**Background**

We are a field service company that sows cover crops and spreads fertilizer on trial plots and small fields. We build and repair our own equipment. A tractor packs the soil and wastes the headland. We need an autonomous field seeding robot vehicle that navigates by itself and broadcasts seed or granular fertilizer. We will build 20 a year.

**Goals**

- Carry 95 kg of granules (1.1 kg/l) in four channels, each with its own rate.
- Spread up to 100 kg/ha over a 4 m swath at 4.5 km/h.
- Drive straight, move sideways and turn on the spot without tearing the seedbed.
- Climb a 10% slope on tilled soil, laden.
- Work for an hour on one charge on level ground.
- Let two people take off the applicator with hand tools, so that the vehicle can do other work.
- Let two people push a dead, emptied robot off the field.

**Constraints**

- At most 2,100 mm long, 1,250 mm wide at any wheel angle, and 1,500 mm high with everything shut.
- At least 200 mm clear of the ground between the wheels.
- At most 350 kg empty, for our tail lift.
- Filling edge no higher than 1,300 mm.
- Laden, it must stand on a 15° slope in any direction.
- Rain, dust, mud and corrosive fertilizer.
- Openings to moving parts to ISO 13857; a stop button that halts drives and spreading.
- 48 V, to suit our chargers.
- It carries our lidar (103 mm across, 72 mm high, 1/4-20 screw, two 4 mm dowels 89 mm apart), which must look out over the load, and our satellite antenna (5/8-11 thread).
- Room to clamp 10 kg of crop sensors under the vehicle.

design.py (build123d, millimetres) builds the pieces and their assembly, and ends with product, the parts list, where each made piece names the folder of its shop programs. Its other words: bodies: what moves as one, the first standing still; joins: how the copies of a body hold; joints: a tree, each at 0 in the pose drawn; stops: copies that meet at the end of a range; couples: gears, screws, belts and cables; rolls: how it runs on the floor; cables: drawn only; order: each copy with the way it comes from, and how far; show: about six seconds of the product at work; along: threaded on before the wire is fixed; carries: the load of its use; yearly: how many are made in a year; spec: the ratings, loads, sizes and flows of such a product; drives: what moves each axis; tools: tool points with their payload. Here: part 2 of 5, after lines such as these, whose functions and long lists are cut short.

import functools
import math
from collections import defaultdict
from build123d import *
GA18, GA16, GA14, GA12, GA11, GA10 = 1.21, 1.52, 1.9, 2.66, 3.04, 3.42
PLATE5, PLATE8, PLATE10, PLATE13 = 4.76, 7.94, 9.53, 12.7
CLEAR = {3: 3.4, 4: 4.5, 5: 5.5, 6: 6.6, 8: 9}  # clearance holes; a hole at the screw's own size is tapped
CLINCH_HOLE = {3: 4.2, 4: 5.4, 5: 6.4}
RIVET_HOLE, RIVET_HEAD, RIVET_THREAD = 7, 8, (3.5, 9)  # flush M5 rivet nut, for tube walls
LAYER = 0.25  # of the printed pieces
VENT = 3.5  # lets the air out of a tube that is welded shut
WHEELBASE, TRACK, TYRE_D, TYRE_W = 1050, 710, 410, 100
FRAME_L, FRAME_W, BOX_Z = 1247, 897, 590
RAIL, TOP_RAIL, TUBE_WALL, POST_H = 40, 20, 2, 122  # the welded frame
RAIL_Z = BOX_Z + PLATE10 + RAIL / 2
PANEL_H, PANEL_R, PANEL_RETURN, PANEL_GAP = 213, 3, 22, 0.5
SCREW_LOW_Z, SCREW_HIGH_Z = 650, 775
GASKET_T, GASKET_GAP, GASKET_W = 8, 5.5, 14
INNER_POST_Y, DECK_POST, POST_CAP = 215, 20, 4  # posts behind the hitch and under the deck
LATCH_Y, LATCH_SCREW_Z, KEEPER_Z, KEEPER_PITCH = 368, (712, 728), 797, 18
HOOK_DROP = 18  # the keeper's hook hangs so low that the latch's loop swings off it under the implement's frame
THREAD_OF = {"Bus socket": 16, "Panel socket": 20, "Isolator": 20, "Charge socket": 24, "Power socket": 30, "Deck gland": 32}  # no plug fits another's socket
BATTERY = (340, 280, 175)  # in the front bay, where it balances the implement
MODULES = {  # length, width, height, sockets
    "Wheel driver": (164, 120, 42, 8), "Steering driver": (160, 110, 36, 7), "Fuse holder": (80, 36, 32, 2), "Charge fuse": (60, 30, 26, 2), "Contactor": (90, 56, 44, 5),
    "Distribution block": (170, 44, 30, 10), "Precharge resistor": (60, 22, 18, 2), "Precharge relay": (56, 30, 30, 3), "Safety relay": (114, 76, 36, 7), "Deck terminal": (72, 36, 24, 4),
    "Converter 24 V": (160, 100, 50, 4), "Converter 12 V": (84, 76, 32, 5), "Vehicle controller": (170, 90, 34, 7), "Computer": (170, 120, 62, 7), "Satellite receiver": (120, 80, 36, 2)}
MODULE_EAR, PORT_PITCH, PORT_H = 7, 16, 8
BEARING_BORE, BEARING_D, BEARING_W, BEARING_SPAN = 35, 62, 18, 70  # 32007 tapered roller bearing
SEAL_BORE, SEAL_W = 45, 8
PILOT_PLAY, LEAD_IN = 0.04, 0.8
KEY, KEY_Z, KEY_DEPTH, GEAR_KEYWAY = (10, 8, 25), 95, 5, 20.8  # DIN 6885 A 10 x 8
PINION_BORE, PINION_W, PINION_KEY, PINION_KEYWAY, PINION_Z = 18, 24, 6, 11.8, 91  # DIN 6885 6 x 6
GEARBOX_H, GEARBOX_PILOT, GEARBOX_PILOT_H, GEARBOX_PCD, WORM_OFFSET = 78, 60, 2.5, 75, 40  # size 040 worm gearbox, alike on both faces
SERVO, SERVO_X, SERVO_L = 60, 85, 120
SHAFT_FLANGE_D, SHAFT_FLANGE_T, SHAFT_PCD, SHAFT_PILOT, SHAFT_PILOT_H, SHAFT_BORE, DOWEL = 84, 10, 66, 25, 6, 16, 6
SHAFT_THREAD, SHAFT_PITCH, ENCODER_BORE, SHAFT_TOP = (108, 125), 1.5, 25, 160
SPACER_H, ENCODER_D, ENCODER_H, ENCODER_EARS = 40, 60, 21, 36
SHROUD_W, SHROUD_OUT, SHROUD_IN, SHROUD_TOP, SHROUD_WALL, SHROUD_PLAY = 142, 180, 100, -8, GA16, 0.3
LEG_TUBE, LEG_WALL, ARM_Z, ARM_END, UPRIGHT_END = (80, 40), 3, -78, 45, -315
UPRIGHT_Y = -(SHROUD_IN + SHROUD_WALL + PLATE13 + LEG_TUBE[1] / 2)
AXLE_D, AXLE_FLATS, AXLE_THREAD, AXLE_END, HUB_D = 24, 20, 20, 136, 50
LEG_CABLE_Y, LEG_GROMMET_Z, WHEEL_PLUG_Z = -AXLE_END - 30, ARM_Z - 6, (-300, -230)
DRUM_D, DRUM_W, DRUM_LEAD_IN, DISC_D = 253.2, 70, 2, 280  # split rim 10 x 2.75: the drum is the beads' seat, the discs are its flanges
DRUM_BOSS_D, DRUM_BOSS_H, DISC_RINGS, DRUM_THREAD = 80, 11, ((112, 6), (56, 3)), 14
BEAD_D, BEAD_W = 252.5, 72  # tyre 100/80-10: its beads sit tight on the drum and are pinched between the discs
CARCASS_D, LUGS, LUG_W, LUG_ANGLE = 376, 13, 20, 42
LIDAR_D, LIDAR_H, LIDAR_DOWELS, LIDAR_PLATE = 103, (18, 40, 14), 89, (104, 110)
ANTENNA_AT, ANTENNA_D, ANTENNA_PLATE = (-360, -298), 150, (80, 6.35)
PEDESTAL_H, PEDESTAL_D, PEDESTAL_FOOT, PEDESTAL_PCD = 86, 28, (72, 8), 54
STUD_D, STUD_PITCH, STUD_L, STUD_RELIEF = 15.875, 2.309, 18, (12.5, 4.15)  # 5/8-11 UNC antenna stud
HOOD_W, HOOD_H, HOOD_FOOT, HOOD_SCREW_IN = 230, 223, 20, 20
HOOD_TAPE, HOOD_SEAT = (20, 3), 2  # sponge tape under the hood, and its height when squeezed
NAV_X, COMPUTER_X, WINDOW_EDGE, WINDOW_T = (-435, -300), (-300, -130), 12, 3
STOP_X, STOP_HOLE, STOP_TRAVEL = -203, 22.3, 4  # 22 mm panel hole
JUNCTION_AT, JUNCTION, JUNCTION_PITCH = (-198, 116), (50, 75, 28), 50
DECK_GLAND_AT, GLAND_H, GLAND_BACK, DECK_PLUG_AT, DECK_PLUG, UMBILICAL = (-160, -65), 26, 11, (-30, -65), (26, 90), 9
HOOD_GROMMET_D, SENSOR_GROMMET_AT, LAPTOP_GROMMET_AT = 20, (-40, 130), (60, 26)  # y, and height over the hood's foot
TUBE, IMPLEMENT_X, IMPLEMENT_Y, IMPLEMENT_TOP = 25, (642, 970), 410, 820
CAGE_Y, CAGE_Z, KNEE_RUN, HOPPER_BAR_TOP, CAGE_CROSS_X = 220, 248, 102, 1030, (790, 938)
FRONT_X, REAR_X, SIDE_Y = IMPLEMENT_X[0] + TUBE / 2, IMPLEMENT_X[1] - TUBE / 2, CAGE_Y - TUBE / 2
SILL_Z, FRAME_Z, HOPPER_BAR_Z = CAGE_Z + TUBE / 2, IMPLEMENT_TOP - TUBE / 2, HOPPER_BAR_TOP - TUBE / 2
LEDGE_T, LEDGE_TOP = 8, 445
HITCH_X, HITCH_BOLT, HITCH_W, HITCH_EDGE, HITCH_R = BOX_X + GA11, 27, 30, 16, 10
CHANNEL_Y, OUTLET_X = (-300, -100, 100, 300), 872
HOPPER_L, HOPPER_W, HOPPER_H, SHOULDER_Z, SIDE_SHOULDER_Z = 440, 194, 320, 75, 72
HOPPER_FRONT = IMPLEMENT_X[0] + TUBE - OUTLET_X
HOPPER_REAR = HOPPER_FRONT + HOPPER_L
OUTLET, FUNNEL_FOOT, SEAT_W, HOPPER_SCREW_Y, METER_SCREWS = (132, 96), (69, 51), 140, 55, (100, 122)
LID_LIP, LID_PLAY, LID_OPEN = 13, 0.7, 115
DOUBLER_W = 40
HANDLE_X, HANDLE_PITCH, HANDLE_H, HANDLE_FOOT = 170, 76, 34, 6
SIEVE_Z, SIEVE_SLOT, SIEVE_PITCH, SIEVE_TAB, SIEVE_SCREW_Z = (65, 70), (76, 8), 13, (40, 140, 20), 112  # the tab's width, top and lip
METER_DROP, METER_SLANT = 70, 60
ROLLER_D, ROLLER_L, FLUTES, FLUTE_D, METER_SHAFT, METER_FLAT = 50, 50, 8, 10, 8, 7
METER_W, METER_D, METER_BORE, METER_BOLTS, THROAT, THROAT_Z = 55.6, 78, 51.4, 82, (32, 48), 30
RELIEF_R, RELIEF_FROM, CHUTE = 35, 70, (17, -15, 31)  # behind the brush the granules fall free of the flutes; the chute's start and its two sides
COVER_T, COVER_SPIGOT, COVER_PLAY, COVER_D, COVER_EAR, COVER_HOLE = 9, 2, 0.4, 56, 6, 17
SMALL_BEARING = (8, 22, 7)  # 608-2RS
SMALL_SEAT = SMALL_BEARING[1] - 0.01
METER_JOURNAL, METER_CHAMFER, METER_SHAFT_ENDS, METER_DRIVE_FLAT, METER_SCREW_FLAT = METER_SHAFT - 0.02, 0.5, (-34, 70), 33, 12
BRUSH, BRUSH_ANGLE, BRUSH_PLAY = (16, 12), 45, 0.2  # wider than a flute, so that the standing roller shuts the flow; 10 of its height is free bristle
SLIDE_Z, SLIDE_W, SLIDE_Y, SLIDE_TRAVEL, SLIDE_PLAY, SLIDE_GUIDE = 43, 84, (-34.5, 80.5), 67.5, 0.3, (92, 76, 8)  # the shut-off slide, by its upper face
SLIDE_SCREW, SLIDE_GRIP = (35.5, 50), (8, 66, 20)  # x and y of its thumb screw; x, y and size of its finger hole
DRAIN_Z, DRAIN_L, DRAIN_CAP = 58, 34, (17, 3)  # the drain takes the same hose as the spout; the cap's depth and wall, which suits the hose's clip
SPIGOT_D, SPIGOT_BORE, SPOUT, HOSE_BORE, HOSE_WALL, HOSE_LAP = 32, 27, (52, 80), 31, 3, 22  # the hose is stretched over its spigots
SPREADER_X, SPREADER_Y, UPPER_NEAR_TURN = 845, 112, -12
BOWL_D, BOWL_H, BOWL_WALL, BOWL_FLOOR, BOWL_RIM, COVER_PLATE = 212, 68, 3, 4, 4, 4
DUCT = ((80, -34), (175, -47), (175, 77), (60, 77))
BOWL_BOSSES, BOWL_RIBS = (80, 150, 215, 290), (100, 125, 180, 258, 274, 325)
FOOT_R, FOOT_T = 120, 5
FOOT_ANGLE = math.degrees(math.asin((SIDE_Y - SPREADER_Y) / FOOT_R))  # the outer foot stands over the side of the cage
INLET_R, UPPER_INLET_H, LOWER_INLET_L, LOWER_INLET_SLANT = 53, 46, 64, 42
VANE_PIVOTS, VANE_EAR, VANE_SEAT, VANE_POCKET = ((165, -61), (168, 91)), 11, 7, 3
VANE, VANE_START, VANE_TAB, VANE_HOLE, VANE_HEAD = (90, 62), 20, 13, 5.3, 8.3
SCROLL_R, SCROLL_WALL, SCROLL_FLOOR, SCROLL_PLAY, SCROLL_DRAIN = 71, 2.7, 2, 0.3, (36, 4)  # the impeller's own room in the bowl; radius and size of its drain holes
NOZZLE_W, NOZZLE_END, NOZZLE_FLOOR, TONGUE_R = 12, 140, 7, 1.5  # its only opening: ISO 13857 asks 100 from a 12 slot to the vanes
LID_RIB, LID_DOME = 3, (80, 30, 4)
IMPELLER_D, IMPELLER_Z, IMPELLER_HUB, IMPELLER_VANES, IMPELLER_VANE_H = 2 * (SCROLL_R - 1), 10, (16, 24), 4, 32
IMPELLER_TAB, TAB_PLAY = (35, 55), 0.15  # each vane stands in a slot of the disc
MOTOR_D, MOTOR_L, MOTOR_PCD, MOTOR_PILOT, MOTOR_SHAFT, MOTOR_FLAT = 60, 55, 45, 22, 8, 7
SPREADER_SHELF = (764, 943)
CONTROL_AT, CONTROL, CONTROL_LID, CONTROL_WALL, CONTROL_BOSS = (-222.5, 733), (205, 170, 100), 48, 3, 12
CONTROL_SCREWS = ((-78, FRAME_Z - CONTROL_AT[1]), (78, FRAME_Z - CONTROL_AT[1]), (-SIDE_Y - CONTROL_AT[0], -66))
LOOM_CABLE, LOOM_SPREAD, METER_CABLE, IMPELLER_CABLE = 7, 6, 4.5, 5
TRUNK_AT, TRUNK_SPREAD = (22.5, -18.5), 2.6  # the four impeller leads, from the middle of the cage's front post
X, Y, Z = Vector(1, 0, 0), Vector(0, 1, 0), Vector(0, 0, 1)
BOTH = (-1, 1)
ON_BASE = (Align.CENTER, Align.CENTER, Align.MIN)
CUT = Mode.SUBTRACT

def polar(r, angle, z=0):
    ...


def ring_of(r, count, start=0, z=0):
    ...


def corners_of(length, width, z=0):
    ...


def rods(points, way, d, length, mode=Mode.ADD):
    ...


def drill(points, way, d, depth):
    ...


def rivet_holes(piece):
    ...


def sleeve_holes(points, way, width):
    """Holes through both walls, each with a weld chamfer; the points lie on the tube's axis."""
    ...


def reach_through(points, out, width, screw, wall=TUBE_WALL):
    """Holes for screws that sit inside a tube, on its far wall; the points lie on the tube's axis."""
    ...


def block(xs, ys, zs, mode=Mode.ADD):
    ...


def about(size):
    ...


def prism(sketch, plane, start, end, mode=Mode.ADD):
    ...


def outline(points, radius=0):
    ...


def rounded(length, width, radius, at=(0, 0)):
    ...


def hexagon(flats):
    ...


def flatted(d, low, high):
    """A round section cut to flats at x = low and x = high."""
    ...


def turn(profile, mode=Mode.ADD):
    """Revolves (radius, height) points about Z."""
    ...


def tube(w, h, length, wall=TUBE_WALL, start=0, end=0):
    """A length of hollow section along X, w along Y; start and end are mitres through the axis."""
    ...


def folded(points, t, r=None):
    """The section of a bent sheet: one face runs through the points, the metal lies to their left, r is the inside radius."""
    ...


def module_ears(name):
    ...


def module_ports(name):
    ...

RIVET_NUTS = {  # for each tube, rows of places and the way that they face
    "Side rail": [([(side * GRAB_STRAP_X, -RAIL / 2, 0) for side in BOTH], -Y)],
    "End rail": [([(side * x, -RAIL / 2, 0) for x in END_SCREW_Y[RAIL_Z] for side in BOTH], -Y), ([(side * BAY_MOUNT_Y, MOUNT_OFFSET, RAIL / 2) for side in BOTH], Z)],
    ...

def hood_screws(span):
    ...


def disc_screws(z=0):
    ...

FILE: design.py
def pedestal_outside():
    """From the stud's end down to the foot's rim."""
    stud, post, (foot, foot_h), (relief, relief_w) = STUD_D / 2, PEDESTAL_D / 2, PEDESTAL_FOOT, STUD_RELIEF
    return [(stud - 1.6, PEDESTAL_H + STUD_L), (stud, PEDESTAL_H + STUD_L - 1.6), (stud, PEDESTAL_H + relief_w), (relief / 2, PEDESTAL_H + relief_w), (relief / 2, PEDESTAL_H),
            (post - 1, PEDESTAL_H), (post, PEDESTAL_H - 1), (post, foot_h + 3), (post + 3, foot_h), (foot / 2 - 1, foot_h), (foot / 2, foot_h - 1), (foot / 2, 0)]


def make_antenna_pedestal():
    with BuildPart() as pedestal:
        turn([(0, PEDESTAL_H + STUD_L), *pedestal_outside(), (0, 0)])
        drill(ring_of(PEDESTAL_PCD / 2, 3), Z, CLEAR[5], PEDESTAL_FOOT[1])
    return pedestal.part


def hood(span, far=False):
    """The near wall with the roof, or the far wall, which is welded on: the whole would not clear the brake's ram"""
    foot, wall, top = HOOD_W / 2 + HOOD_FOOT, HOOD_W / 2 - GA16, HOOD_H - GA16
    prism(folded([(wall, top), (wall, 0), (foot, 0)] if far else [(-foot, 0), (-wall, 0), (-wall, top), (HOOD_W / 2, top)], GA16), Plane.YZ, *span)
    drill(hood_screws(span), Z, CLEAR[4], GA16)


def make_navigation_hood():
    with BuildPart() as cover:
        hood(NAV_X)
    return cover.part


def make_navigation_wall():
    with BuildPart() as wall:
        hood(NAV_X, far=True)
    return wall.part


def make_computer_wall():
    with BuildPart() as wall:
        hood(COMPUTER_X, far=True)
    return wall.part


def junction_screws(y):
    return [(JUNCTION_AT[0], y, JUNCTION_AT[1] + side * JUNCTION_PITCH / 2) for side in BOTH]


def make_computer_hood():
    with BuildPart() as cover:
        hood(COMPUTER_X)
        drill([(STOP_X, 0, HOOD_H)], -Z, STOP_HOLE, GA16)
        drill(junction_screws(-HOOD_W / 2), Y, CLEAR[4], GA16)
        drill([(JUNCTION_AT[0], -HOOD_W / 2, JUNCTION_AT[1])], Y, 16, GA16)
    return cover.part


HOOD_INSIDE = (HOOD_W - 2 * GA16, HOOD_H - GA16)


def in_hood_wall(at):
    return Vector(at[0], at[1] - HOOD_INSIDE[1] / 2)


def hood_wall():
    prism(rounded(*HOOD_INSIDE, GA16 + 0.5), Plane.XY, 0, GA16)


def make_hood_end():  # shut against rain: the computer's 30 W leave through the aluminium deck and hood
    with BuildPart() as end:
        hood_wall()
        drill([in_hood_wall(SENSOR_GROMMET_AT)], Z, HOOD_GROMMET_D, GA16)
    return end.part


def make_window_frame():
    with BuildPart() as frame:
        hood_wall()
        prism(rounded(*(size - 2 * WINDOW_EDGE for size in HOOD_INSIDE), 4), Plane.XY, 0, GA16, CUT)
    return frame.part


def make_window():
    with BuildPart() as pane:
        prism(rounded(*(size - 8 for size in HOOD_INSIDE), 4), Plane.XY, 0, WINDOW_T)
        drill([in_hood_wall(LAPTOP_GROMMET_AT)], Z, HOOD_GROMMET_D, WINDOW_T)
    return pane.part


# Implement frame
def hopper_screws_y():
    return [y + side * HOPPER_SCREW_Y for y in CHANNEL_Y for side in BOTH]


def make_carrier_side():
    with BuildPart() as rail:
        tube(TUBE, TUBE, REAR_X - FRONT_X, start=45, end=-45)
    return rail.part


def make_carrier_front():
    with BuildPart() as rail:
        tube(TUBE, TUBE, 2 * IMPLEMENT_Y - TUBE, start=45, end=-45)
        rivet_holes("Carrier front")
    return rail.part


def make_carrier_rear():
    with BuildPart() as rail:
        tube(TUBE, TUBE, 2 * IMPLEMENT_Y - TUBE, start=45, end=-45)
        rivet_holes("Carrier rear")
    return rail.part


def make_hopper_post():
    with BuildPart() as post:
        tube(TUBE, TUBE, HOPPER_BAR_Z - IMPLEMENT_TOP, start=45)
    return post.part


def make_hopper_bar():
    with BuildPart() as bar:
        tube(TUBE, TUBE, 2 * IMPLEMENT_Y - TUBE, start=45, end=-45)
        reach_through([(y, 0, 0) for y in hopper_screws_y()], -Z, TUBE, 5)
    return bar.part


KNEE_TOP, KNEE_FOOT, POST_TOP = SILL_Z + KNEE_RUN, FRONT_X + KNEE_RUN, IMPLEMENT_TOP - TUBE


def make_cage_front_post():
    with BuildPart() as post:
        tube(TUBE, TUBE, POST_TOP - KNEE_TOP, end=-22.5)
        sleeve_holes([((POST_TOP + KNEE_TOP) / 2 - z, 0, 0) for z in (RAIL_Z, SCREW_HIGH_Z)], Z, TUBE)
    return post.part


def make_cage_knee():
    with BuildPart() as knee:
        tube(TUBE, TUBE, KNEE_RUN * math.sqrt(2), start=22.5, end=-22.5)
    return knee.part


def shelf_screws(z=0):
    foot = polar(FOOT_R, FOOT_ANGLE)
    return corners_of(2 * foot.X, 2 * SIDE_Y, z)


def ledge_screws(middle, top):
    """Where the shelf's screws meet a bar that has +y up, on either side of the cage."""
    return [(SPREADER_X + p.X - middle, top, 0) for p in shelf_screws() if p.Y > 0]


RIVET_NUTS |= {
    "Carrier front": [([(y, 0, TUBE / 2) for y in hopper_screws_y()], Z)],
    "Carrier rear": [([(CONTROL_AT[0] + y, -TUBE / 2, 0) for y, _ in CONTROL_SCREWS[:2]], -Y)],
    "Cage sill": [(ledge_screws((REAR_X + KNEE_FOOT) / 2, TUBE / 2), Y)],
    "Cage rear post": [([(CONTROL_AT[1] + CONTROL_SCREWS[2][1] - (POST_TOP + SILL_Z) / 2, -TUBE / 2, 0)], -Y)]}


def make_cage_sill():
    with BuildPart() as sill:
        tube(TUBE, TUBE, REAR_X - KNEE_FOOT, start=22.5, end=-45)
        rivet_holes("Cage sill")
    return sill.part


def make_cage_rear_post():
    with BuildPart() as post:
        tube(TUBE, TUBE, POST_TOP - SILL_Z, start=45)
        rivet_holes("Cage rear post")
    return post.part


def make_cage_cross():
    with BuildPart() as cross:
        tube(TUBE, TUBE, 2 * (CAGE_Y - TUBE))
        drill([(0, 0, -TUBE / 2)], Z, VENT, TUBE_WALL)
    return cross.part


def make_cage_ledge():
    with BuildPart() as ledge:
        Box(REAR_X - FRONT_X - TUBE, LEDGE_T, TUBE)
        drill(ledge_screws((REAR_X + FRONT_X) / 2, LEDGE_T / 2), -Y, 5, LEDGE_T)
    return ledge.part


def inner_feet():
    return [polar(-side * FOOT_R, FOOT_ANGLE) + Y * (side * SPREADER_Y) for side in BOTH]


def make_spreader_shelf():
    front, rear = (x - SPREADER_X for x in SPREADER_SHELF)
    with BuildPart() as shelf:
        prism(rounded(rear - front, 2 * CAGE_Y, 4, ((front + rear) / 2, 0)), Plane.XY, 0, GA11)
        drill([(0, side * SPREADER_Y, 0) for side in BOTH], Z, MOTOR_D + 22, GA11)
        drill(shelf_screws(), Z, CLEAR[5], GA11)
        drill(inner_feet(), Z, CLINCH_HOLE[5], GA11)
    return shelf.part


def make_hitch_bracket():
    """Its corner lies on the hitch strip, beside the cage's post."""
    with BuildPart() as bracket:
        prism(folded([(FRONT_X - HITCH_X + HITCH_EDGE, 0), (0, 0), (0, -HITCH_BOLT - HITCH_EDGE)], PLATE8, HITCH_R), Plane.XY, *about(HITCH_W))
        drill([(0, -HITCH_BOLT, 0)], X, CLEAR[8], PLATE8)
        drill([(FRONT_X - HITCH_X, 0, 0)], -Y, CLEAR[8], PLATE8)
    return bracket.part


# Hopper
def slope_of(foot, wall, shoulder):
    """The funnel's outer face, from its foot on the seat to the shoulder: length and direction."""
    run = Vector(wall - foot, shoulder - GA12)
    return run.length, run.normalized()


def funnel_inside(foot, wall, shoulder, z):
    """How far a slope's inner face is from the outlet's middle at a height."""
    _, way = slope_of(foot, wall, shoulder)
    return foot + (z - GA12) * way.X / way.Y - GA18 / way.Y


def side_inside(z):
    return funnel_inside(FUNNEL_FOOT[1], HOPPER_W / 2, SIDE_SHOULDER_Z, z)


def make_hopper_side():
    """The far side; the near one is its mirror image."""
    length, way = slope_of(FUNNEL_FOOT[1], HOPPER_W / 2, SIDE_SHOULDER_Z)
    slope = Plane((0, FUNNEL_FOOT[1], GA12), x_dir=X, z_dir=(0, -way.Y, way.X))
    with BuildPart() as side:
        prism(folded([(FUNNEL_FOOT[1], GA12), (HOPPER_W / 2, SIDE_SHOULDER_Z), (HOPPER_W / 2, HOPPER_H)], GA18), Plane.YZ, HOPPER_FRONT, HOPPER_REAR)
        for foot, end in ((-FUNNEL_FOOT[0] - 2, HOPPER_FRONT), (FUNNEL_FOOT[0] + 2, HOPPER_REAR)):
            prism(outline([(foot, 0), (end, length - 2), (end, 0)]), slope, -1, GA18 + 1, CUT)
    return side.part


def make_hopper_near_side():
    with BuildPart() as side:
        add(mirror(make_hopper_side(), Plane.XZ, mode=Mode.PRIVATE))
    return side.part


def hopper_end(wall):
    """An end wall at x = wall with its slope, which fits between the sides."""
    length, way = slope_of(FUNNEL_FOOT[0], wall, SHOULDER_Z)
    half = HOPPER_W / 2 - GA18
    slope = Plane((FUNNEL_FOOT[0], 0, GA12), x_dir=(way.X, 0, way.Y), z_dir=(-way.Y, 0, way.X))
    full = (half - side_inside(GA12)) / (side_inside(GA12 + way.Y) - side_inside(GA12))
    prism(folded([(FUNNEL_FOOT[0], GA12), (wall, SHOULDER_Z), (wall, HOPPER_H)], GA18), Plane.XZ, -half, half)
    for side in BOTH:
        prism(outline([(0, side * (side_inside(GA12) - 0.15)), (full + 0.5, side * half), (0, side * half)]), slope, -1, GA18 + 1, CUT)


def make_hopper_rear():
    with BuildPart() as rear:
        hopper_end(HOPPER_REAR)
    return rear.part


def make_hopper_front():
    with BuildPart() as front:
        hopper_end(-HOPPER_FRONT)
        drill([(-HOPPER_FRONT, side * HOPPER_SCREW_Y, HOPPER_BAR_Z - IMPLEMENT_TOP) for side in BOTH], -X, CLINCH_HOLE[5], GA18)
        drill([(-HOPPER_FRONT, 0, SIEVE_SCREW_Z)], -X, CLEAR[5], GA18)
    return front.part


def make_hopper_seat():
    front, rear = (x - OUTLET_X for x in IMPLEMENT_X)
    with BuildPart() as seat:
        prism(rounded(rear - front, SEAT_W, 4, ((front + rear) / 2, 0)), Plane.XY, 0, GA12)
        prism(rounded(*OUTLET, 3), Plane.XY, 0, GA12, CUT)
        prism(rounded(100, OUTLET[1], 8, (HOPPER_FRONT + 60, 0)), Plane.XY, 0, GA12, CUT)
        drill(corners_of(*METER_SCREWS), Z, CLINCH_HOLE[4], GA12)
        drill([(FRONT_X - OUTLET_X, side * HOPPER_SCREW_Y, 0) for side in BOTH], Z, CLEAR[5], GA12)
    return seat.part


def handle_screws(z=0):
    return [(HANDLE_X, side * HANDLE_PITCH / 2, z) for side in BOTH]


def make_hopper_lid():
    side, rear, top, bend = HOPPER_W / 2 + LID_PLAY + GA18, HOPPER_REAR + LID_PLAY + GA18, GA18, 2 * GA18 + 0.6
    with BuildPart() as lid:
        prism(folded([(side, top - LID_LIP), (side, top), (-side, top), (-side, top - LID_LIP)], GA18), Plane.YZ, HOPPER_FRONT, rear - bend)
        prism(folded([(rear, top - LID_LIP), (rear, top), (HANDLE_X, top)], GA18), Plane.XZ, bend - side, side - bend)
        drill(handle_screws(), Z, CLINCH_HOLE[5], GA18)
    return lid.part


def make_hinge_doubler():  # behind the hinges, inside the hopper and under its lid
    with BuildPart() as strip:
        prism(rounded(DOUBLER_W, HOPPER_W - 2 * GA18 - 1, 2, (DOUBLER_W / 2, 0)), Plane.XY, 0, GA10)
    return strip.part


def make_sieve():  # keeps lumps and fingers from the meter; one screw frees it, and it lifts out by its tab
    front, rear = ([(side * funnel_inside(FUNNEL_FOOT[0], side * wall, SHOULDER_Z, z), z) for z in SIEVE_Z] for side, wall in zip(BOTH, (HOPPER_FRONT, HOPPER_REAR)))
    (tab_w, tab_top, lip), wall, width = SIEVE_TAB, HOPPER_FRONT + GA18, 2 * side_inside(SIEVE_Z[0])
    knee = Axis(front[0], Vector(front[1]) - Vector(front[0])).intersect(Plane.YZ.offset(wall))
    with BuildPart() as sieve:
        prism(folded([*reversed(front), *rear], GA14), Plane.XZ, *about(width))  # it lies on all four slopes
        prism(folded([(wall + lip, tab_top), (wall, tab_top), (knee.X, knee.Y), (Vector(front[0]) + Vector(front[1])) / 2], GA14), Plane.XZ, *about(tab_w))
        drill([(wall, 0, SIEVE_SCREW_Z)], X, CLINCH_HOLE[5], GA14)
        with BuildSketch(Plane.XY.offset(SIEVE_Z[0])):
            with Locations(((front[0][0] + rear[0][0]) / 2, 0)), GridLocations(SIEVE_PITCH, SIEVE_SLOT[0] + 10, int((rear[0][0] - front[0][0]) / SIEVE_PITCH) - 1, 2):
                SlotOverall(*SIEVE_SLOT, rotation=90)
        extrude(amount=GA14, mode=CUT)
    return sieve.part


# Meter
DOWNHILL = Vector(-math.cos(math.radians(METER_SLANT)), 0, -math.sin(math.radians(METER_SLANT)))
ACROSS = DOWNHILL.cross(Y)
FUNNEL_FALL = Vector((OUTLET[0] - THROAT[0]) / 2, 0, THROAT_Z - METER_DROP)  # down the front slope, from the outlet to the throat
DRAIN_AT, DRAIN_WAY = Vector(-OUTLET[0] / 2, 0, METER_DROP) + FUNNEL_FALL * ((DRAIN_Z - METER_DROP) / FUNNEL_FALL.Z), Y.cross(FUNNEL_FALL).normalized()
BRUSH_PLACE = Rot(0, -BRUSH_ANGLE, 0) * Pos((ROLLER_D + BRUSH[0]) / 2 + BRUSH_PLAY, 0, 0)


def make_meter_housing():
    flange, spout, (chute, *sides) = METER_DROP - 5, Plane((0, 0, 0), x_dir=ACROSS, z_dir=DOWNHILL), CHUTE
    chute_w, chute_at, bolts = sides[1] - sides[0], (sum(sides) / 2, 0), [ACROSS * (side * METER_BOLTS / 2) - Y * (METER_W / 2) for side in BOTH]
    (guide_l, guide_w, guide_h), (screw_x, screw_y) = SLIDE_GUIDE, SLIDE_SCREW
    with BuildPart() as housing:
        rods([(0, -METER_W / 2, 0)], Y, METER_D, METER_W)
        rods(bolts, Y, 2 * COVER_EAR, METER_W)
        loft([Plane.XY.offset(THROAT_Z - 2) * rounded(THROAT[0] + 12, METER_W - 1, 3), Plane.XY.offset(flange) * rounded(OUTLET[0] + 6, OUTLET[1] + 8, 3)])
        prism(rounded(OUTLET[0] + 12, SEAT_W - 4, 6), Plane.XY, flange, METER_DROP)
        loft([spout.offset(chute + 1) * rounded(chute_w + 8, METER_W - 1, 8, chute_at), spout.offset(SPOUT[0]) * rounded(SPIGOT_D + 6, SPIGOT_D + 6, SPIGOT_D / 2)])
        rods([DOWNHILL * SPOUT[0]], DOWNHILL, SPIGOT_D, SPOUT[1] - SPOUT[0])
        with Locations(BRUSH_PLACE * Pos(BRUSH[0] / 2 - 2, 0, 0)):
            Box(10, METER_W - 2, BRUSH[1] + 6)
        prism(rounded(guide_l, guide_w, 3), Plane.XY, SLIDE_Z + 3 - guide_h, SLIDE_Z + 3)
        prism(rounded(15, 26, 4, (screw_x, screw_y - 6)), Plane.XY, SLIDE_Z, SLIDE_Z + 11)
        rods([DRAIN_AT], DRAIN_WAY, SPIGOT_D, DRAIN_L)

        drill([(0, -METER_W / 2, 0)], Y, METER_BORE, METER_W)
        with BuildSketch(Plane.XZ):
            with BuildLine():
                ThreePointArc(*[polar(RELIEF_R, RELIEF_FROM - angle) for angle in (0, 90, 180)])
                Line(polar(RELIEF_R, RELIEF_FROM), polar(-RELIEF_R, RELIEF_FROM))
            make_face()
        extrude(amount=THROAT[1] / 2, both=True, mode=CUT)
        with Locations(BRUSH_PLACE):
            Box(BRUSH[0] + BRUSH_PLAY, THROAT[1], BRUSH[1] + BRUSH_PLAY, mode=CUT)
        prism(rounded(*THROAT, 3), Plane.XY, 0, THROAT_Z, CUT)
        loft([Plane.XY.offset(THROAT_Z) * rounded(*THROAT, 3), Plane.XY.offset(METER_DROP) * rounded(*OUTLET, 3)], mode=CUT)
        loft([spout.offset(chute) * rounded(chute_w, THROAT[1], 2, chute_at), spout.offset(SPOUT[0] - 4) * rounded(SPIGOT_BORE + 1, SPIGOT_BORE + 1, SPIGOT_BORE / 2)], mode=CUT)
        drill([DOWNHILL * (SPOUT[0] - 5)], DOWNHILL, SPIGOT_BORE, SPOUT[1])
        drill([DRAIN_AT - DRAIN_WAY], DRAIN_WAY, SPIGOT_BORE, DRAIN_L + 1)
        block(about(SLIDE_W + 2 * SLIDE_PLAY), (SLIDE_Y[0] - SLIDE_PLAY, guide_w / 2), (SLIDE_Z - GA16 - 2 * SLIDE_PLAY, SLIDE_Z), CUT)
        drill([(screw_x, screw_y, SLIDE_Z)], Z, 5, 9)
        drill(bolts, Y, CLEAR[4], METER_W)
        drill(corners_of(*METER_SCREWS, flange), Z, CLEAR[4], 5)
    return housing.part


def make_meter_slide():
    """Shut. Its thumb screw clamps it, and stops it at both ends of the slot."""
    (screw_x, screw_y), (*grip, grip_d) = SLIDE_SCREW, SLIDE_GRIP
    with BuildPart() as slide:
        with BuildSketch():
            add(rounded(SLIDE_W, SLIDE_Y[1] - SLIDE_Y[0], 3, (0, sum(SLIDE_Y) / 2)))
            with Locations((screw_x, screw_y - SLIDE_TRAVEL / 2)):
                SlotOverall(SLIDE_TRAVEL + 4, CLEAR[4], rotation=90, mode=CUT)
        extrude(amount=GA16)
        drill([grip], Z, grip_d, GA16)
    return slide.part


def cover_outline(grow=0):
    """An oval flange."""
    slant = math.degrees(math.acos((COVER_D / 2 - COVER_EAR) / (METER_BOLTS / 2)))
    boss, ear = (lambda angle: polar(COVER_D / 2 + grow, angle)), (lambda angle: polar(COVER_EAR + grow, angle) + X * (METER_BOLTS / 2))
    with BuildSketch() as shape:
        with BuildLine():
            for side in BOTH:
                ThreePointArc(*[ear(angle) * side for angle in (-slant, 0, slant)])
                Line(ear(slant) * side, boss(slant) * side)
                ThreePointArc(*[boss(angle) * side for angle in (slant, 90, 180 - slant)])
                Line(boss(180 - slant) * side, ear(-slant) * -side)
        make_face()
    return shape.sketch


def make_meter_cover():
    """The spigot points to -z."""
    with BuildPart() as cover:
        prism(cover_outline(), Plane.XY, 0, COVER_T)
        rods([(0, 0, 0)], -Z, METER_BORE - COVER_PLAY, COVER_SPIGOT)
        drill([(0, 0, -COVER_SPIGOT)], Z, SMALL_SEAT, SMALL_BEARING[2])
        drill([(0, 0, 0)], Z, COVER_HOLE, COVER_T)
        drill([(side * METER_BOLTS / 2, 0, 0) for side in BOTH], Z, CLEAR[4], COVER_T)
    return cover.part


ROLLER_HUB = (12, ROLLER_L / 2 + 0.5)  # meets a bearing's inner ring before the roller can rub a cover


def make_fluted_roller():
    with BuildPart() as roller:
        Cylinder(ROLLER_D / 2, ROLLER_L)
        Cylinder(ROLLER_HUB[0] / 2, 2 * ROLLER_HUB[1])
        Hole(METER_SHAFT / 2)
        drill(ring_of(ROLLER_D / 2, FLUTES, 180 / FLUTES, -ROLLER_L / 2), Z, FLUTE_D, ROLLER_L)
        drill([(ROLLER_D / 2, 0, 0)], -X, 5, ROLLER_D / 2)
    return roller.part


def make_meter_shaft():
    r, (low, high) = METER_JOURNAL / 2, METER_SHAFT_ENDS
    with BuildPart() as shaft:
        turn([(0, low), (r - METER_CHAMFER, low), (r, low + METER_CHAMFER), (r, high - METER_CHAMFER), (r - METER_CHAMFER, high), (0, high)])
        for span in (about(METER_SCREW_FLAT), (high - METER_DRIVE_FLAT, high)):
            block((METER_FLAT - METER_SHAFT / 2, METER_SHAFT), about(METER_SHAFT), span, CUT)
    return shaft.part


# Spreader
def volute(inset):
    """The housing from above, with its mouth at the rear; a room runs out through the mouth."""
    with BuildSketch() as shape:
        Circle(BOWL_D / 2 - inset)
        add(outline([(x + 2 * (inset == BOWL_WALL and k in (1, 2)), y + (inset if k < 2 else -inset)) for k, (x, y) in enumerate(DUCT)]))
    return shape.sketch


def bowl_bosses(z=0):
    return [polar(BOWL_D / 2 + 1.5, angle, z) for angle in BOWL_BOSSES]


def scroll_room():
    """The impeller's room with its nozzle, which leaves the wall on a tangent and so lies along the throw."""
    tongue = Vector(math.sqrt(SCROLL_R ** 2 - (SCROLL_R - NOZZLE_W) ** 2), SCROLL_R - NOZZLE_W)
    with BuildSketch() as room:
        with BuildLine():
            ThreePointArc((0, SCROLL_R), (0, -SCROLL_R), tongue)
            Polyline(tongue, (NOZZLE_END, tongue.Y), (NOZZLE_END, SCROLL_R), (0, SCROLL_R))
        make_face()
        fillet(room.vertices().sort_by_distance(tongue)[0], TONGUE_R)
    return room.sketch


def floor_holes(depth):
    """For the motor's pilot and screws, and to drain."""
    drill([(0, 0, 0)], Z, MOTOR_PILOT + 0.4, depth)
    drill(ring_of(MOTOR_PCD / 2, 4, 45), Z, CLEAR[4], depth)
    drill(ring_of(SCROLL_DRAIN[0], 2), Z, SCROLL_DRAIN[1], depth)


def make_spreader_bowl():
    with BuildPart() as bowl:
        prism(volute(0), Plane.XY, 0, BOWL_H)
        for z in (0, BOWL_H - BOWL_RIM):
            prism(volute(-BOWL_RIM), Plane.XY, z, z + BOWL_RIM)
        loft([Plane.XY.offset(BOWL_H - BOWL_RIM - drop) * volute(drop - BOWL_RIM) for drop in (BOWL_RIM + 1, 0)])  # so that the rim prints without support
        with Locations(*[Rot(0, 0, angle) * Pos(BOWL_D / 2, 0, 0) for angle in BOWL_RIBS]):
            Box(2 * BOWL_RIM - 1, 3, BOWL_H, align=ON_BASE)
        rods(bowl_bosses(), Z, 9, BOWL_H)
        feet = [FOOT_ANGLE + half - turned for half in (0, 180) for turned in (0, UPPER_NEAR_TURN)]  # two settings of the throw's direction
        with BuildSketch():
            with Locations(*[Rot(0, 0, angle) * Pos(FOOT_R - 8, 0, 0) for angle in feet]):
                SlotCenterToCenter(16, 14)
        extrude(amount=FOOT_T)
        prism(volute(BOWL_WALL), Plane.XY, BOWL_FLOOR, BOWL_H, CUT)
        drill([polar(FOOT_R, angle) for angle in feet], Z, CLEAR[5], FOOT_T)
        drill(bowl_bosses(BOWL_H), -Z, 2.8, 14)
        floor_holes(BOWL_FLOOR)
    return bowl.part


def make_scroll():  # takes the granules' wear, and is changed by itself; the motor's screws hold it
    outside, height = SCROLL_R + SCROLL_WALL, BOWL_H - BOWL_FLOOR - SCROLL_PLAY
    with BuildPart() as scroll:
        Cylinder(outside, height, align=ON_BASE)
        block((0, NOZZLE_END), (SCROLL_R - NOZZLE_W - SCROLL_WALL, outside), (0, height))
        drill([(0, 0, SCROLL_FLOOR)], Z, 2 * SCROLL_R, height)
        prism(scroll_room(), Plane.XY, NOZZLE_FLOOR, height, CUT)
        floor_holes(SCROLL_FLOOR)
    return scroll.part


LOWER_INLET = Vector(-math.cos(math.radians(LOWER_INLET_SLANT)), 0, math.sin(math.radians(LOWER_INLET_SLANT)))
INLET_FOOT = Vector(-INLET_R, 0, COVER_PLATE)


def make_spreader_lid(way, length):
    with BuildPart() as lid:
        prism(volute(-BOWL_RIM), Plane.XY, 0, COVER_PLATE)
        rods(bowl_bosses(), Z, 11, COVER_PLATE)
        with BuildSketch():
            with Locations(*[(x, y - math.copysign(8, y)) for x, y in VANE_PIVOTS]):
                SlotCenterToCenter(16, 2 * VANE_EAR - 3, rotation=90)
        extrude(amount=VANE_SEAT)
        dome, crown, step = LID_DOME
        turn([(0, COVER_PLATE), (dome, COVER_PLATE), (dome - step, COVER_PLATE + step), (crown, COVER_PLATE + step), (crown - step, COVER_PLATE + 2 * step), (0, COVER_PLATE + 2 * step)])
        for angle in BOWL_RIBS:  # the bowl's ribs run on over the lid
            rib = outline([(dome - step, COVER_PLATE), (BOWL_D / 2 + BOWL_RIM - 1, COVER_PLATE), (BOWL_D / 2, COVER_PLATE + LID_RIB), (dome - step, COVER_PLATE + LID_RIB)])
            prism(rib, Plane.XZ.rotated((0, 0, angle)), *about(LID_RIB))
        rods([INLET_FOOT - way * 25], way, SPIGOT_D + 2 * HOSE_WALL + 2, length - HOSE_LAP + 25)
        rods([INLET_FOOT], way, SPIGOT_D, length)
        split(bisect_by=Plane.XY, keep=Keep.TOP)
        drill([INLET_FOOT - way * 30], way, SPIGOT_BORE, length + 30)
        drill(bowl_bosses(), Z, 4, COVER_PLATE)
        drill(VANE_PIVOTS, Z, VANE_HOLE, VANE_SEAT)
        for x, y in VANE_PIVOTS:  # a pocket holds the bolt's head; its roof is stepped so that it prints in two bridges
            prism(hexagon(VANE_HEAD), Plane((x, y, 0), x_dir=X, z_dir=Z), 0, VANE_POCKET, CUT)
            for layers, span in ((1, VANE_HEAD), (2, VANE_HOLE)):
                block((x - VANE_HOLE / 2, x + VANE_HOLE / 2), (y - span / 2, y + span / 2), (VANE_POCKET, VANE_POCKET + layers * LAYER), CUT)
    return lid.part


def make_lower_spreader_lid():
    return make_spreader_lid(LOWER_INLET, LOWER_INLET_L)


def make_upper_spreader_lid():
    return make_spreader_lid(Z, UPPER_INLET_H)


def make_impeller():  # the disc, whose flat takes the drive
    inner, outer = IMPELLER_TAB
    with BuildPart() as disc:
        with BuildSketch():
            Circle(IMPELLER_D / 2)
            add(flatted(MOTOR_SHAFT + 2 * TAB_PLAY, -MOTOR_SHAFT, MOTOR_FLAT - MOTOR_SHAFT / 2 + TAB_PLAY), mode=CUT)
            with PolarLocations((inner + outer) / 2, IMPELLER_VANES):
                Rectangle(outer - inner + 2 * TAB_PLAY, GA16 + 2 * TAB_PLAY, mode=CUT)
        extrude(amount=GA16)
    return disc.part


def make_impeller_vane():  # it stands on the disc's top, y = 0
    root, tip, (inner, outer) = IMPELLER_HUB[0] / 2, IMPELLER_D / 2, IMPELLER_TAB
    with BuildPart() as vane:
        prism(outline([(root, 0), (inner, 0), (inner, -GA16), (outer, -GA16), (outer, 0), (tip, 0), (tip, IMPELLER_VANE_H), (root, IMPELLER_VANE_H)]), Plane.XY, 0, GA16)
    return vane.part


HUB_BORE, HUB_H = MOTOR_SHAFT + 0.02, IMPELLER_HUB[1] - GA16


def make_impeller_hub():  # centres the disc on the motor's shaft
    r, bore = IMPELLER_HUB[0] / 2, HUB_BORE / 2
    with BuildPart() as hub:
        turn([(bore + 0.4, 0), (r, 0), (r, HUB_H), (bore, HUB_H), (bore, 0.4)])
    return hub.part


def make_outlet_vane():
    """Its tab lies on z = 0, with the pivot at the origin."""
    length, height = VANE
    top = -GA12 - 1.5
    with BuildPart() as vane:
        prism(folded([(VANE_TAB + GA12, -height / 2), (VANE_TAB + GA12, GA12), (-10, GA12)], GA12), Plane.YZ, VANE_START, VANE_START + 30)
        prism(rounded(VANE_START + 20, 19, 6, (VANE_START / 2, -0.5)), Plane.XY, 0, GA12)
        prism(rounded(length, height, 4, (VANE_START + length / 2, top - height / 2)), Plane.XZ, -VANE_TAB - GA12, -VANE_TAB)
        drill([(0, 0, 0)], Z, VANE_HOLE, GA12)
    return vane.part


# Bought parts
SOCKET_HEADS = {3: (5.5, 3, 2.5), 4: (7, 4, 3), 5: (8.5, 5, 4), 6: (10, 6, 5), 6.35: (9.5, 6.35, 4.76), 8: (13, 8, 6)}  # across, high, key

BUTTON_HEADS = {3: (5.7, 1.65, 2), 4: (7.6, 2.2, 2.5), 5: (9.5, 2.75, 3), 6: (10.5, 3.3, 4)}
PAN_HEADS = {2.9: (5.5, 2.4), 3.5: (6.6, 2.9)}


def shank(d, length):
    return [(d / 2, 0), (d / 2, 0.6 - length), (d / 2 - 0.6, -length), (0, -length)]


def make_socket_screw(d, length):
    across, high, key = SOCKET_HEADS[d]
    with BuildPart() as screw:
        turn([(0, high), (0.45 * across, high), (across / 2, 0.9 * high), (across / 2, 0), *shank(d, length)])
        prism(hexagon(key), Plane.XY, 0.45 * high, high, CUT)
    return screw.part


def make_button_screw(d, length):
    across, high, key = BUTTON_HEADS[d]
    with BuildPart() as screw:
        turn([(0, high), (0.2 * across, high), (0.45 * across, 0.4 * high), (across / 2, 0.15 * high), (across / 2, 0), *shank(d, length)])
        prism(hexagon(key), Plane.XY, 0.3 * high, high, CUT)
    return screw.part


def make_tapping_screw(d, length):
    across, high = PAN_HEADS[d]
    with BuildPart() as screw:
        turn([(0, high), (0.34 * across, high), (across / 2, 0.58 * high), (across / 2, 0), (d / 2, 0), (d / 2, 0.8 * d - length), (0.35, -length), (0, -length)])
        for sizes in ((d, 0.8), (0.8, d)):
            block(*map(about, sizes), (0.45 * high, high), CUT)
    return screw.part


def make_hexagon_bolt(d, length, flats, high):
    with BuildPart() as bolt:
        prism(hexagon(flats), Plane.XY, 0, high)
        turn([(0, 0), *shank(d, length)])
    return bolt.part


def make_set_screw(d, length):
    with BuildPart() as screw:
        turn([(0, 0), *shank(d, length)])
        prism(hexagon(d / 2), Plane.XY, -0.4 * length, 0, CUT)
    return screw.part


def make_nut(d, flats, body, whole=None):
    with BuildPart() as nut:
        prism(hexagon(flats), Plane.XY, 0, body)
        Cylinder(flats / 2 - 0.6, whole or body, align=ON_BASE)
        Hole(d / 2)
    return nut.part


def make_wing_nut():
    with BuildPart() as nut:
        turn([(0, 0), (5, 0), (4, 6.5), (0, 6.5)])
        for side in BOTH:
            prism(outline([(side * 3, 2.3), (side * 12.5, 9), (side * 12.5, 11.5), (side * 8.5, 13), (side * 3, 6.5)]), Plane.XZ, -1, 1)
        Hole(2.5)
    return nut.part


def make_ring(bore, d, high):
    with BuildPart() as ring:
        Cylinder(d / 2, high, align=ON_BASE)
        Hole(bore / 2)
    return ring.part


def make_insert():
    with BuildPart() as insert:
        turn([(2, 0), (2.5, 0), (2.5, -8), (2, -8)])
    return insert.part


def make_clinch_nut(d, across, high):
    with BuildPart() as nut:
        turn([(d / 2, -0.9), (CLINCH_HOLE[d] / 2, -0.9), (CLINCH_HOLE[d] / 2, 0), (across / 2, 0), (across / 2, high), (d / 2, high)])
    return nut.part


def make_rivet_nut():
    """As set: its shank has folded behind the wall."""
    r, head, (neck, length) = RIVET_HOLE / 2, RIVET_HEAD / 2, RIVET_THREAD
    with BuildPart() as nut:
        turn([(2.7, 0), (head, 0), (r, r - head), (r, -TUBE_WALL), (r + 0.7, -TUBE_WALL), (r + 0.7, 0.5 - neck), (r, -neck), (r, -length), (2.5, -length), (2.5, -neck), (2.7, -neck)])
    return nut.part


def make_dowel(d, length):
    with BuildPart() as pin:
        Cylinder(d / 2, length, align=ON_BASE)
        chamfer(pin.edges().filter_by(GeomType.CIRCLE), d / 10)
    return pin.part


def make_pillar(d, across, high, stud, rubber=False):
    """A spacer or a rubber mount: a stud below, a tapped hole above."""
    with BuildPart() as pillar:
        if rubber:
            Cylinder(across / 2, high, align=ON_BASE)
        else:
            prism(hexagon(across), Plane.XY, 0, high)
        rods([(0, 0, 0)], -Z, d, stud)
        drill([(0, 0, high)], -Z, d, min(2.2 * d, high - 2))
    return pillar.part


def make_bearing_cone():
    """The inner ring with its rollers; its back face, z = 0, takes the thrust."""
    with BuildPart() as cone:
        turn([(BEARING_BORE / 2, 0), (23.5, 0), (23.5, 2), (28.6, 3), (28.6, 4), (25.4, 16.5), (20.5, 16.5), (20.5, BEARING_W), (BEARING_BORE / 2, BEARING_W)])
    return cone.part


def make_bearing_cup():
    with BuildPart() as cup:
        turn([(28.65, 4), (BEARING_D / 2, 4), (BEARING_D / 2, BEARING_W), (25.45, BEARING_W), (25.45, 16.5)])
    return cup.part


def make_lip_seal():
    r, rim = SEAL_BORE / 2, BEARING_D / 2
    with BuildPart() as seal:
        turn([(r + 1.5, 0), (rim, 0), (rim, SEAL_W), (rim - 2, SEAL_W), (rim - 2, 2), (r + 3, 2), (r + 3, 6.5), (r, 6.5), (r, 4.5)])
    return seal.part


def make_ring_nut():
    with BuildPart() as nut:
        turn([(BEARING_BORE / 2, 0), (25, 0), (25, 7.5), (22, 11), (BEARING_BORE / 2, 11)])
        with PolarLocations(25, 4):
            Box(5, 5, 24, mode=CUT)
    return nut.part


def make_gear_key():
    with BuildPart() as key:
        with BuildSketch():
            SlotOverall(KEY[2], KEY[0])
        extrude(amount=KEY[1])
    return key.part


def worm_wheel(play):
    return [(0, 4 - play), (15 + play, 4 - play), (15 + play, 28 - play), (33 + play, 28 - play), (33 + play, 50 + play), (15 + play, 50 + play), (15 + play, GEARBOX_H - 1), (0, GEARBOX_H - 1)]


def make_steering_gearbox():
    with BuildPart() as case:
        prism(rounded(100, 121, 14, (0, 10.5)), Plane.XY, 4, GEARBOX_H - 4)
        rods([(0, 0, 0)], Z, 88, GEARBOX_H)
        rods([(0, 0, -GEARBOX_PILOT_H)], Z, GEARBOX_PILOT - PILOT_PLAY, GEARBOX_H + 2 * GEARBOX_PILOT_H)
        rods([(45, WORM_OFFSET, GEARBOX_H / 2)], X, 52, SERVO_X - 50)
        prism(rounded(SERVO, SERVO, 6, (WORM_OFFSET, GEARBOX_H / 2)), Plane.YZ, SERVO_X - 10, SERVO_X)
        turn(worm_wheel(0.05), CUT)
        Hole(15.05)
        for z, way in ((0, Z), (GEARBOX_H, -Z)):
            drill(ring_of(GEARBOX_PCD / 2, 4, 45, z), way, 6, 12)
    return case.part


SERVO_PORT = Vector(SERVO_X + SERVO_L - 18, WORM_OFFSET, (GEARBOX_H + SERVO) / 2 + 14)


def make_steering_servo():
    with BuildPart() as servo:
        prism(rounded(SERVO, SERVO, 9, (WORM_OFFSET, GEARBOX_H / 2)), Plane.YZ, SERVO_X, SERVO_X + SERVO_L)
        rods([SERVO_PORT], -Z, 18, 16)
    return servo.part


def make_gearbox_output():
    seat = PINION_Z - PLATE10
    with BuildPart() as output:
        turn(worm_wheel(0))
        rods([(0, 0, GEARBOX_H - 1)], Z, 25, seat - GEARBOX_H + 1)
        rods([(0, 0, seat)], Z, PINION_BORE, PINION_W - 0.5)
        block((0, PINION_KEYWAY - 0.3), about(PINION_KEY - 0.02), (seat + 2, seat + PINION_W - 2.5))
        drill([(0, 0, seat + PINION_W)], -Z, 6, 18)
    return output.part


def encoder_hub(play):
    r = ENCODER_BORE / 2
    return [(r, 0.5 - 20 * play), (16 + play, 0.5 - 20 * play), (16 + play, 8 - play), (20 + play, 8 - play), (20 + play, 13 + play), (16 + play, 13 + play), (16 + play, ENCODER_H + 7), (r, ENCODER_H + 7)]


ENCODER_PORT, ENCODER_SCREW = Vector(ENCODER_D / 2 + 4, 0, ENCODER_H + 4), polar(ENCODER_BORE / 2 + 4, 60, ENCODER_H + 3.5)


def make_encoder_body():
    with BuildPart() as body:
        Cylinder(ENCODER_D / 2, ENCODER_H, align=ON_BASE)
        prism(rounded(14, 2 * ENCODER_EARS + 12, 5), Plane.XY, 0, 3)
        rods([ENCODER_PORT], -Z, 13, ENCODER_H)
        turn(encoder_hub(0.05), CUT)
        Hole(ENCODER_BORE / 2 + 1)
        drill([(0, side * ENCODER_EARS, 0) for side in BOTH], Z, CLEAR[4], 3)
    return body.part


def make_encoder_hub():
    with BuildPart() as hub:
        turn(encoder_hub(0))
        drill([ENCODER_SCREW], polar(-1, 60), 3, 6)
    return hub.part


AXLE_SHOULDER = SHROUD_IN + SHROUD_WALL


def hub_stator(play):
    r = HUB_D / 2 + play
    return [(0, -30 - play), (r, -30 - play), (r, -18 - play), (96 + play, -18 - play), (96 + play, 18 + play), (r, 18 + play), (r, AXLE_SHOULDER), (0, AXLE_SHOULDER)]


def make_hub_motor_axle():
    with BuildPart() as axle:
        turn(hub_stator(0))
        prism(flatted(AXLE_D, *about(AXLE_FLATS)), Plane.XY, AXLE_SHOULDER, AXLE_SHOULDER + PLATE13 - 0.7)
        rods([(0, 0, AXLE_SHOULDER)], Z, AXLE_THREAD, AXLE_END - AXLE_SHOULDER)
    return axle.part


def make_hub_motor_drum():
    with BuildPart() as drum:
        Cylinder(DRUM_D / 2, DRUM_W)
        chamfer(drum.edges().filter_by(GeomType.CIRCLE), DRUM_LEAD_IN)
        Cylinder(DRUM_BOSS_D / 2, DRUM_W + 2 * DRUM_BOSS_H)
        cap = -DRUM_W / 2 - DRUM_BOSS_H
        rods([(0, 0, cap)], -Z, 44, 3)  # a quarter turn of this knob frees the wheel from gears and brake, so that a dead robot can be pushed
        prism(rounded(42, 8, 3), Plane.XY, cap - 14, cap)
        turn(hub_stator(0.05), CUT)
        for side in BOTH:
            drill(disc_screws(side * DRUM_W / 2), Z * -side, 6, DRUM_THREAD)
    return drum.part


def make_tyre():
    bead, rim, flank, half = BEAD_D / 2, DISC_D / 2 + 1, BEAD_W / 2, TYRE_W / 2
    run = half * math.tan(math.radians(LUG_ANGLE)) / 2
    side = [(bead, flank), (rim, flank), (rim + 12, half - 3), (CARCASS_D / 2, half - 3)]
    with BuildPart() as lug:
        prism(outline([(-run - LUG_W / 2 - 6, -8), (LUG_W / 2 - run - 8, -8), (run + LUG_W / 2 + 6, half), (run - LUG_W / 2, half)]), Plane.XZ, CARCASS_D / 2 - 28, TYRE_D / 2 + 1)
        Cylinder(TYRE_D / 2, TYRE_W + 2, mode=Mode.INTERSECT)
        split(bisect_by=Plane((0, -TYRE_D / 2, half / 2), z_dir=(-0.12, 1, -0.36)), keep=Keep.TOP)
    with BuildPart() as tyre:
        with BuildSketch(Plane.XZ) as section:
            add(outline(side + [(r, -z) for r, z in reversed(side)]))
            fillet(section.vertices().group_by(Axis.X)[-1], 22)
        revolve(axis=Axis.Z)
        other = mirror(lug.part, Plane.XY, mode=Mode.PRIVATE)
        add([Rot(0, 0, 180 * k / LUGS) * (other if k % 2 else lug.part) for k in range(2 * LUGS)])
    return tyre.part


BATTERY_PORTS = [Vector(BATTERY[0] / 2 + 6, y, BATTERY[2] - 18) for y in (-40, 40, 0)]  # plus, minus, charge


def make_battery():
    with BuildPart() as pack:
        Box(*BATTERY, align=ON_BASE)
        fillet(pack.edges(), 5)
        rods(BATTERY_PORTS, -X, 20, 8)
        for side in BOTH:  # grips
            block(about(110), (side * (BATTERY[1] / 2 - 22), side * BATTERY[1] / 2), (BATTERY[2] - 45, BATTERY[2] - 15), CUT)
    return pack.part


def make_module(name):
    """An electrical unit."""
    length, width, height, _ = MODULES[name]
    with BuildPart() as unit:
        prism(rounded(length, width, 3), Plane.XY, 0, height)
        prism(rounded(length + 4 * MODULE_EAR, width - 2, 3), Plane.XY, 0, 3)
        if width > 70:
            with Locations(*[(0, y, height) for y in range(30 - width // 2, width // 2 - 5, 10)]):
                Box(length - 16, 5, 10, mode=CUT)
        rods(module_ports(name), -Z, 13, PORT_H)
        drill(module_ears(name), Z, CLEAR[4], 3)
    return unit.part


SOCKET_BACK, SOCKET_FRONT, PLUG_L = 22, 14, 28
ELBOW_Z, ELBOW_L = 11, 34


def make_socket(d):
    r = d / 2
    with BuildPart() as socket:
        turn([(0, -SOCKET_BACK), (r, -SOCKET_BACK), (r, 0), (r + 4, 0), (r + 4, 3), (r + 1, 3), (r + 1, SOCKET_FRONT), (r - 2, SOCKET_FRONT), (r - 2, 3), (0, 3)])
    return socket.part


def make_plug(d, elbow=False):
    """For a socket of thread d. The cable leaves on the axis, or by an elbow on +x."""
    r = d / 2
    with BuildPart() as plug:
        turn([(0, -10), (r - 2, -10), (r - 2, 0), (r + 2, 0), (r + 2, 12), (r, 14), (r, 24), (r - 1.5, PLUG_L), (0, PLUG_L)])
        if elbow:
            rods([(0, 0, ELBOW_Z)], X, 11, ELBOW_L)
    return plug.part


def make_socket_cap(d):
    r = d / 2
    with BuildPart() as cap:
        turn([(0, -10), (r - 2, -10), (r - 2, 0), (r + 2, 0), (r + 2, 7), (r, 9), (0, 9)])
    return cap.part


GLAND_WAYS, GLAND_CABLE = ring_of(6, 3, 30), 5


def make_deck_gland():
    """Its rubber insert grips and seals each cable."""
    r = THREAD_OF["Deck gland"] / 2
    with BuildPart() as gland:
        turn([(0, -GLAND_BACK), (r, -GLAND_BACK), (r, GLAND_H - 5), (r - 4, GLAND_H), (0, GLAND_H)])
        for span in ((0, 5), (10, 19)):
            prism(hexagon(2 * r + 4), Plane.XY, *span)
        drill([p - Z * GLAND_BACK for p in GLAND_WAYS], Z, GLAND_CABLE, GLAND_BACK + GLAND_H)
    return gland.part


DECK_PLUG_DROP = DECK_PLUG[0] / 2 + 5


def make_deck_plug():
    """A mated pair in its clip; z = 0 is the deck's underside."""
    d, length = DECK_PLUG
    with BuildPart() as plug:
        rods([(-length / 2, 0, -DECK_PLUG_DROP)], X, d, length)
        block((6 - length / 2, -6), about(d + 4), (-DECK_PLUG_DROP, 0))
    return plug.part


def make_isolator():
    with BuildPart() as switch:
        turn([(0, -SOCKET_BACK), (10, -SOCKET_BACK), (10, 0), (20, 0), (20, 8), (12, 12), (0, 12)])
        prism(rounded(9, 44, 4), Plane.XY, 11, 28)
    return switch.part


LATCH_TOP = KEEPER_Z - HOOK_DROP - LATCH_SCREW_Z[0]


def make_toggle_latch():
    """Shut. Its origin is the lower screw, on the panel."""
    with BuildPart() as latch:
        prism(rounded(26, 56, 8, (0, 19)), Plane.XY, 0, 1.5)
        for side in BOTH:
            block((side * 10.5, side * 12), (-2, 44), (1, 11))
        prism(rounded(21, 26, 5, (0, 38)), Plane.XY, 1, 12)
        rods([(side * 5.5, 46, 8.6) for side in BOTH], Y, 3, LATCH_TOP - 46)
        rods([(-7.2, LATCH_TOP - 0.5, 8.6)], X, 3.2, 14.4)
        drill([(0, z - LATCH_SCREW_Z[0], 0) for z in LATCH_SCREW_Z], Z, CLEAR[4], 1.5)
    return latch.part


def make_latch_keeper():
    with BuildPart() as keeper:
        prism(rounded(KEEPER_PITCH + 8, 11, 2), Plane.XY, 0, 1)
        block(about(11), (-HOOK_DROP - 5, 3), (0, 2))
        prism(Pos(-HOOK_DROP, 0) * outline([(-5, 0.5), (-2.1, 0.5), (-2.1, 6.3), (1.5, 6.3), (1.5, 8.5), (-5, 8.5)]), Plane.YZ, -3.5, 3.5)
        drill([(side * KEEPER_PITCH / 2, 0, 0) for side in BOTH], Z, CLEAR[3], 1)
    return keeper.part


def make_deck_gasket():
    """The strip is hollow, so that the deck's weight and four latches squeeze it all round; drawn solid"""
    length, width = FRAME_L - TOP_RAIL, FRAME_W - TOP_RAIL
    with BuildPart() as gasket:
        prism(rounded(length + GASKET_W, width + GASKET_W, GASKET_W + 2), Plane.XY, 0, GASKET_T)
        prism(rounded(length - GASKET_W, width - GASKET_W, 2), Plane.XY, 0, GASKET_T, CUT)
    return gasket.part


def make_hood_gasket():
    """Under both feet and both ends."""
    (width, thickness), length, middle = HOOD_TAPE, COMPUTER_X[1] - NAV_X[0], ((COMPUTER_X[1] + NAV_X[0]) / 2, 0)
    with BuildPart() as gasket:
        prism(rounded(length + width / 2, HOOD_W + 2 * width - 4, 2, middle), Plane.XY, 0, thickness)
        prism(rounded(length - width / 2, HOOD_W - 4, 2, middle), Plane.XY, 0, thickness, CUT)
        drill(hood_screws(NAV_X) + hood_screws(COMPUTER_X), Z, CLEAR[4], thickness)
    return gasket.part


def make_seam_sealant():
    with BuildPart() as bead:
        Box(GA16, PANEL_GAP, PANEL_H, align=ON_BASE)
    return bead.part


def make_post_cap():
    inside = DECK_POST - 2 * TUBE_WALL + 0.5
    with BuildPart() as cap:
        prism(rounded(DECK_POST, DECK_POST, 2 * TUBE_WALL), Plane.XY, 0, POST_CAP)
        prism(rounded(inside, inside, TUBE_WALL), Plane.XY, -12, 0)
    return cap.part


def make_wheel_plug():
    """A mated pair in its clip, in the leg's axes."""
    low, high = WHEEL_PLUG_Z
    with BuildPart() as plug:
        rods([(0, LEG_CABLE_Y, low)], Z, 16, high - low)
        block(about(20), (LEG_CABLE_Y, UPRIGHT_Y - LEG_TUBE[1] / 2), (low + 20, high - 20))
    return plug.part


def make_cable_tie(stem=0):
    """Round the three leads of the loom; a stem on +y ends in an adhesive base."""
    with BuildPart() as tie:
        with BuildSketch():
            for band, mode in ((2, Mode.ADD), (-0.4, CUT)):
                SlotCenterToCenter(2 * LOOM_SPREAD * math.sqrt(2), LOOM_CABLE + band, rotation=45, mode=mode)
        extrude(amount=2, both=True)
        if stem:
            block((-LOOM_SPREAD - 2, 2 - LOOM_SPREAD), (LOOM_CABLE / 2 - LOOM_SPREAD + 4, stem), about(4))
            block((-LOOM_SPREAD - 8, 8 - LOOM_SPREAD), (stem - 3, stem), about(25))
    return tie.part


def make_trunk_tie(post=False):
    """Drawn tight round the four impeller leads, or round these and the cage's post."""
    half, (x, y) = TRUNK_SPREAD + IMPELLER_CABLE / 2 - 0.4, TRUNK_AT if post else (0, 0)
    around = [(-TUBE / 2, -TUBE / 2), (x - half, y - half), (x + half, y - half), (x + half, y + half), (TUBE / 2, TUBE / 2), (-TUBE / 2, TUBE / 2)]
    inside = outline(around, IMPELLER_CABLE / 2) if post else rounded(2 * half, 2 * half, IMPELLER_CABLE / 2)
    with BuildPart() as tie:
        with BuildSketch():
            add(inside)
            offset(amount=1)
            add(inside, mode=CUT)
        extrude(amount=3.8, both=True)
    return tie.part


SENSOR_WAYS = ring_of(3.5, 2)


def make_grommet(d, wall, ways, hole):
    """Its membrane is pierced for each cable."""
    r = d / 2
    with BuildPart() as grommet:
        turn([(0, 2), (r + 3, 2), (r + 3, 0), (r, 0), (r, -wall), (r + 1.5, -wall), (r, -wall - 2), (r - 3, -wall - 2), (r - 3, 0), (0, 0)])
        drill(ways, Z, hole, 2)
    return grommet.part


def make_shaft_plug(tight, bore):
    r, hole = (SHAFT_BORE + tight) / 2, bore / 2
    with BuildPart() as plug:
        turn([(hole, 2), (r + 2, 2), (r + 2, 0), (r, 0), (r, -8), (r - 0.8, -10), (hole, -10)])
    return plug.part


LIDAR_PORT, LIDAR_WAY = polar(LIDAR_D / 2 + 20, 232, LIDAR_H[0] / 2), polar(1, 232)


def make_lidar_base():
    with BuildPart() as base:
        Cylinder(LIDAR_D / 2, LIDAR_H[0], align=ON_BASE)
        fillet(base.edges().group_by(Axis.Z)[0], 2)
        rods([(side * LIDAR_DOWELS / 2, 0, 0) for side in BOTH], -Z, 4, GA11)
        rods([LIDAR_PORT], -LIDAR_WAY, 11, 24)
        drill([(0, 0, 0)], Z, 6.35, 10)
    return base.part


def make_lidar_window():
    with BuildPart() as window:
        Cylinder(LIDAR_D / 2 - 1, LIDAR_H[1], align=ON_BASE)
    return window.part


def make_lidar_cap():
    with BuildPart() as cap:
        Cylinder(LIDAR_D / 2, LIDAR_H[2], align=ON_BASE)
        fillet(cap.edges().group_by(Axis.Z)[-1], 5)
    return cap.part


ANTENNA_PORT = Vector(30, 26, -22)


def make_antenna():
    r = ANTENNA_D / 2
    with BuildPart() as antenna:
        with BuildSketch(Plane.XZ):
            with BuildLine():
                Polyline((0, 58), (0, 0), (24, 0), (28, 8), (50, 12), (r - 4, 24), (r - 4, 33))
                ThreePointArc((r - 4, 33), (r / 2, 52), (0, 58))
            make_face()
        revolve(axis=Axis.Z)
        rods([ANTENNA_PORT], Z, 13, 36)  # TNC socket
        drill([(0, 0, 0)], Z, STUD_D, STUD_L + 3)
    return antenna.part
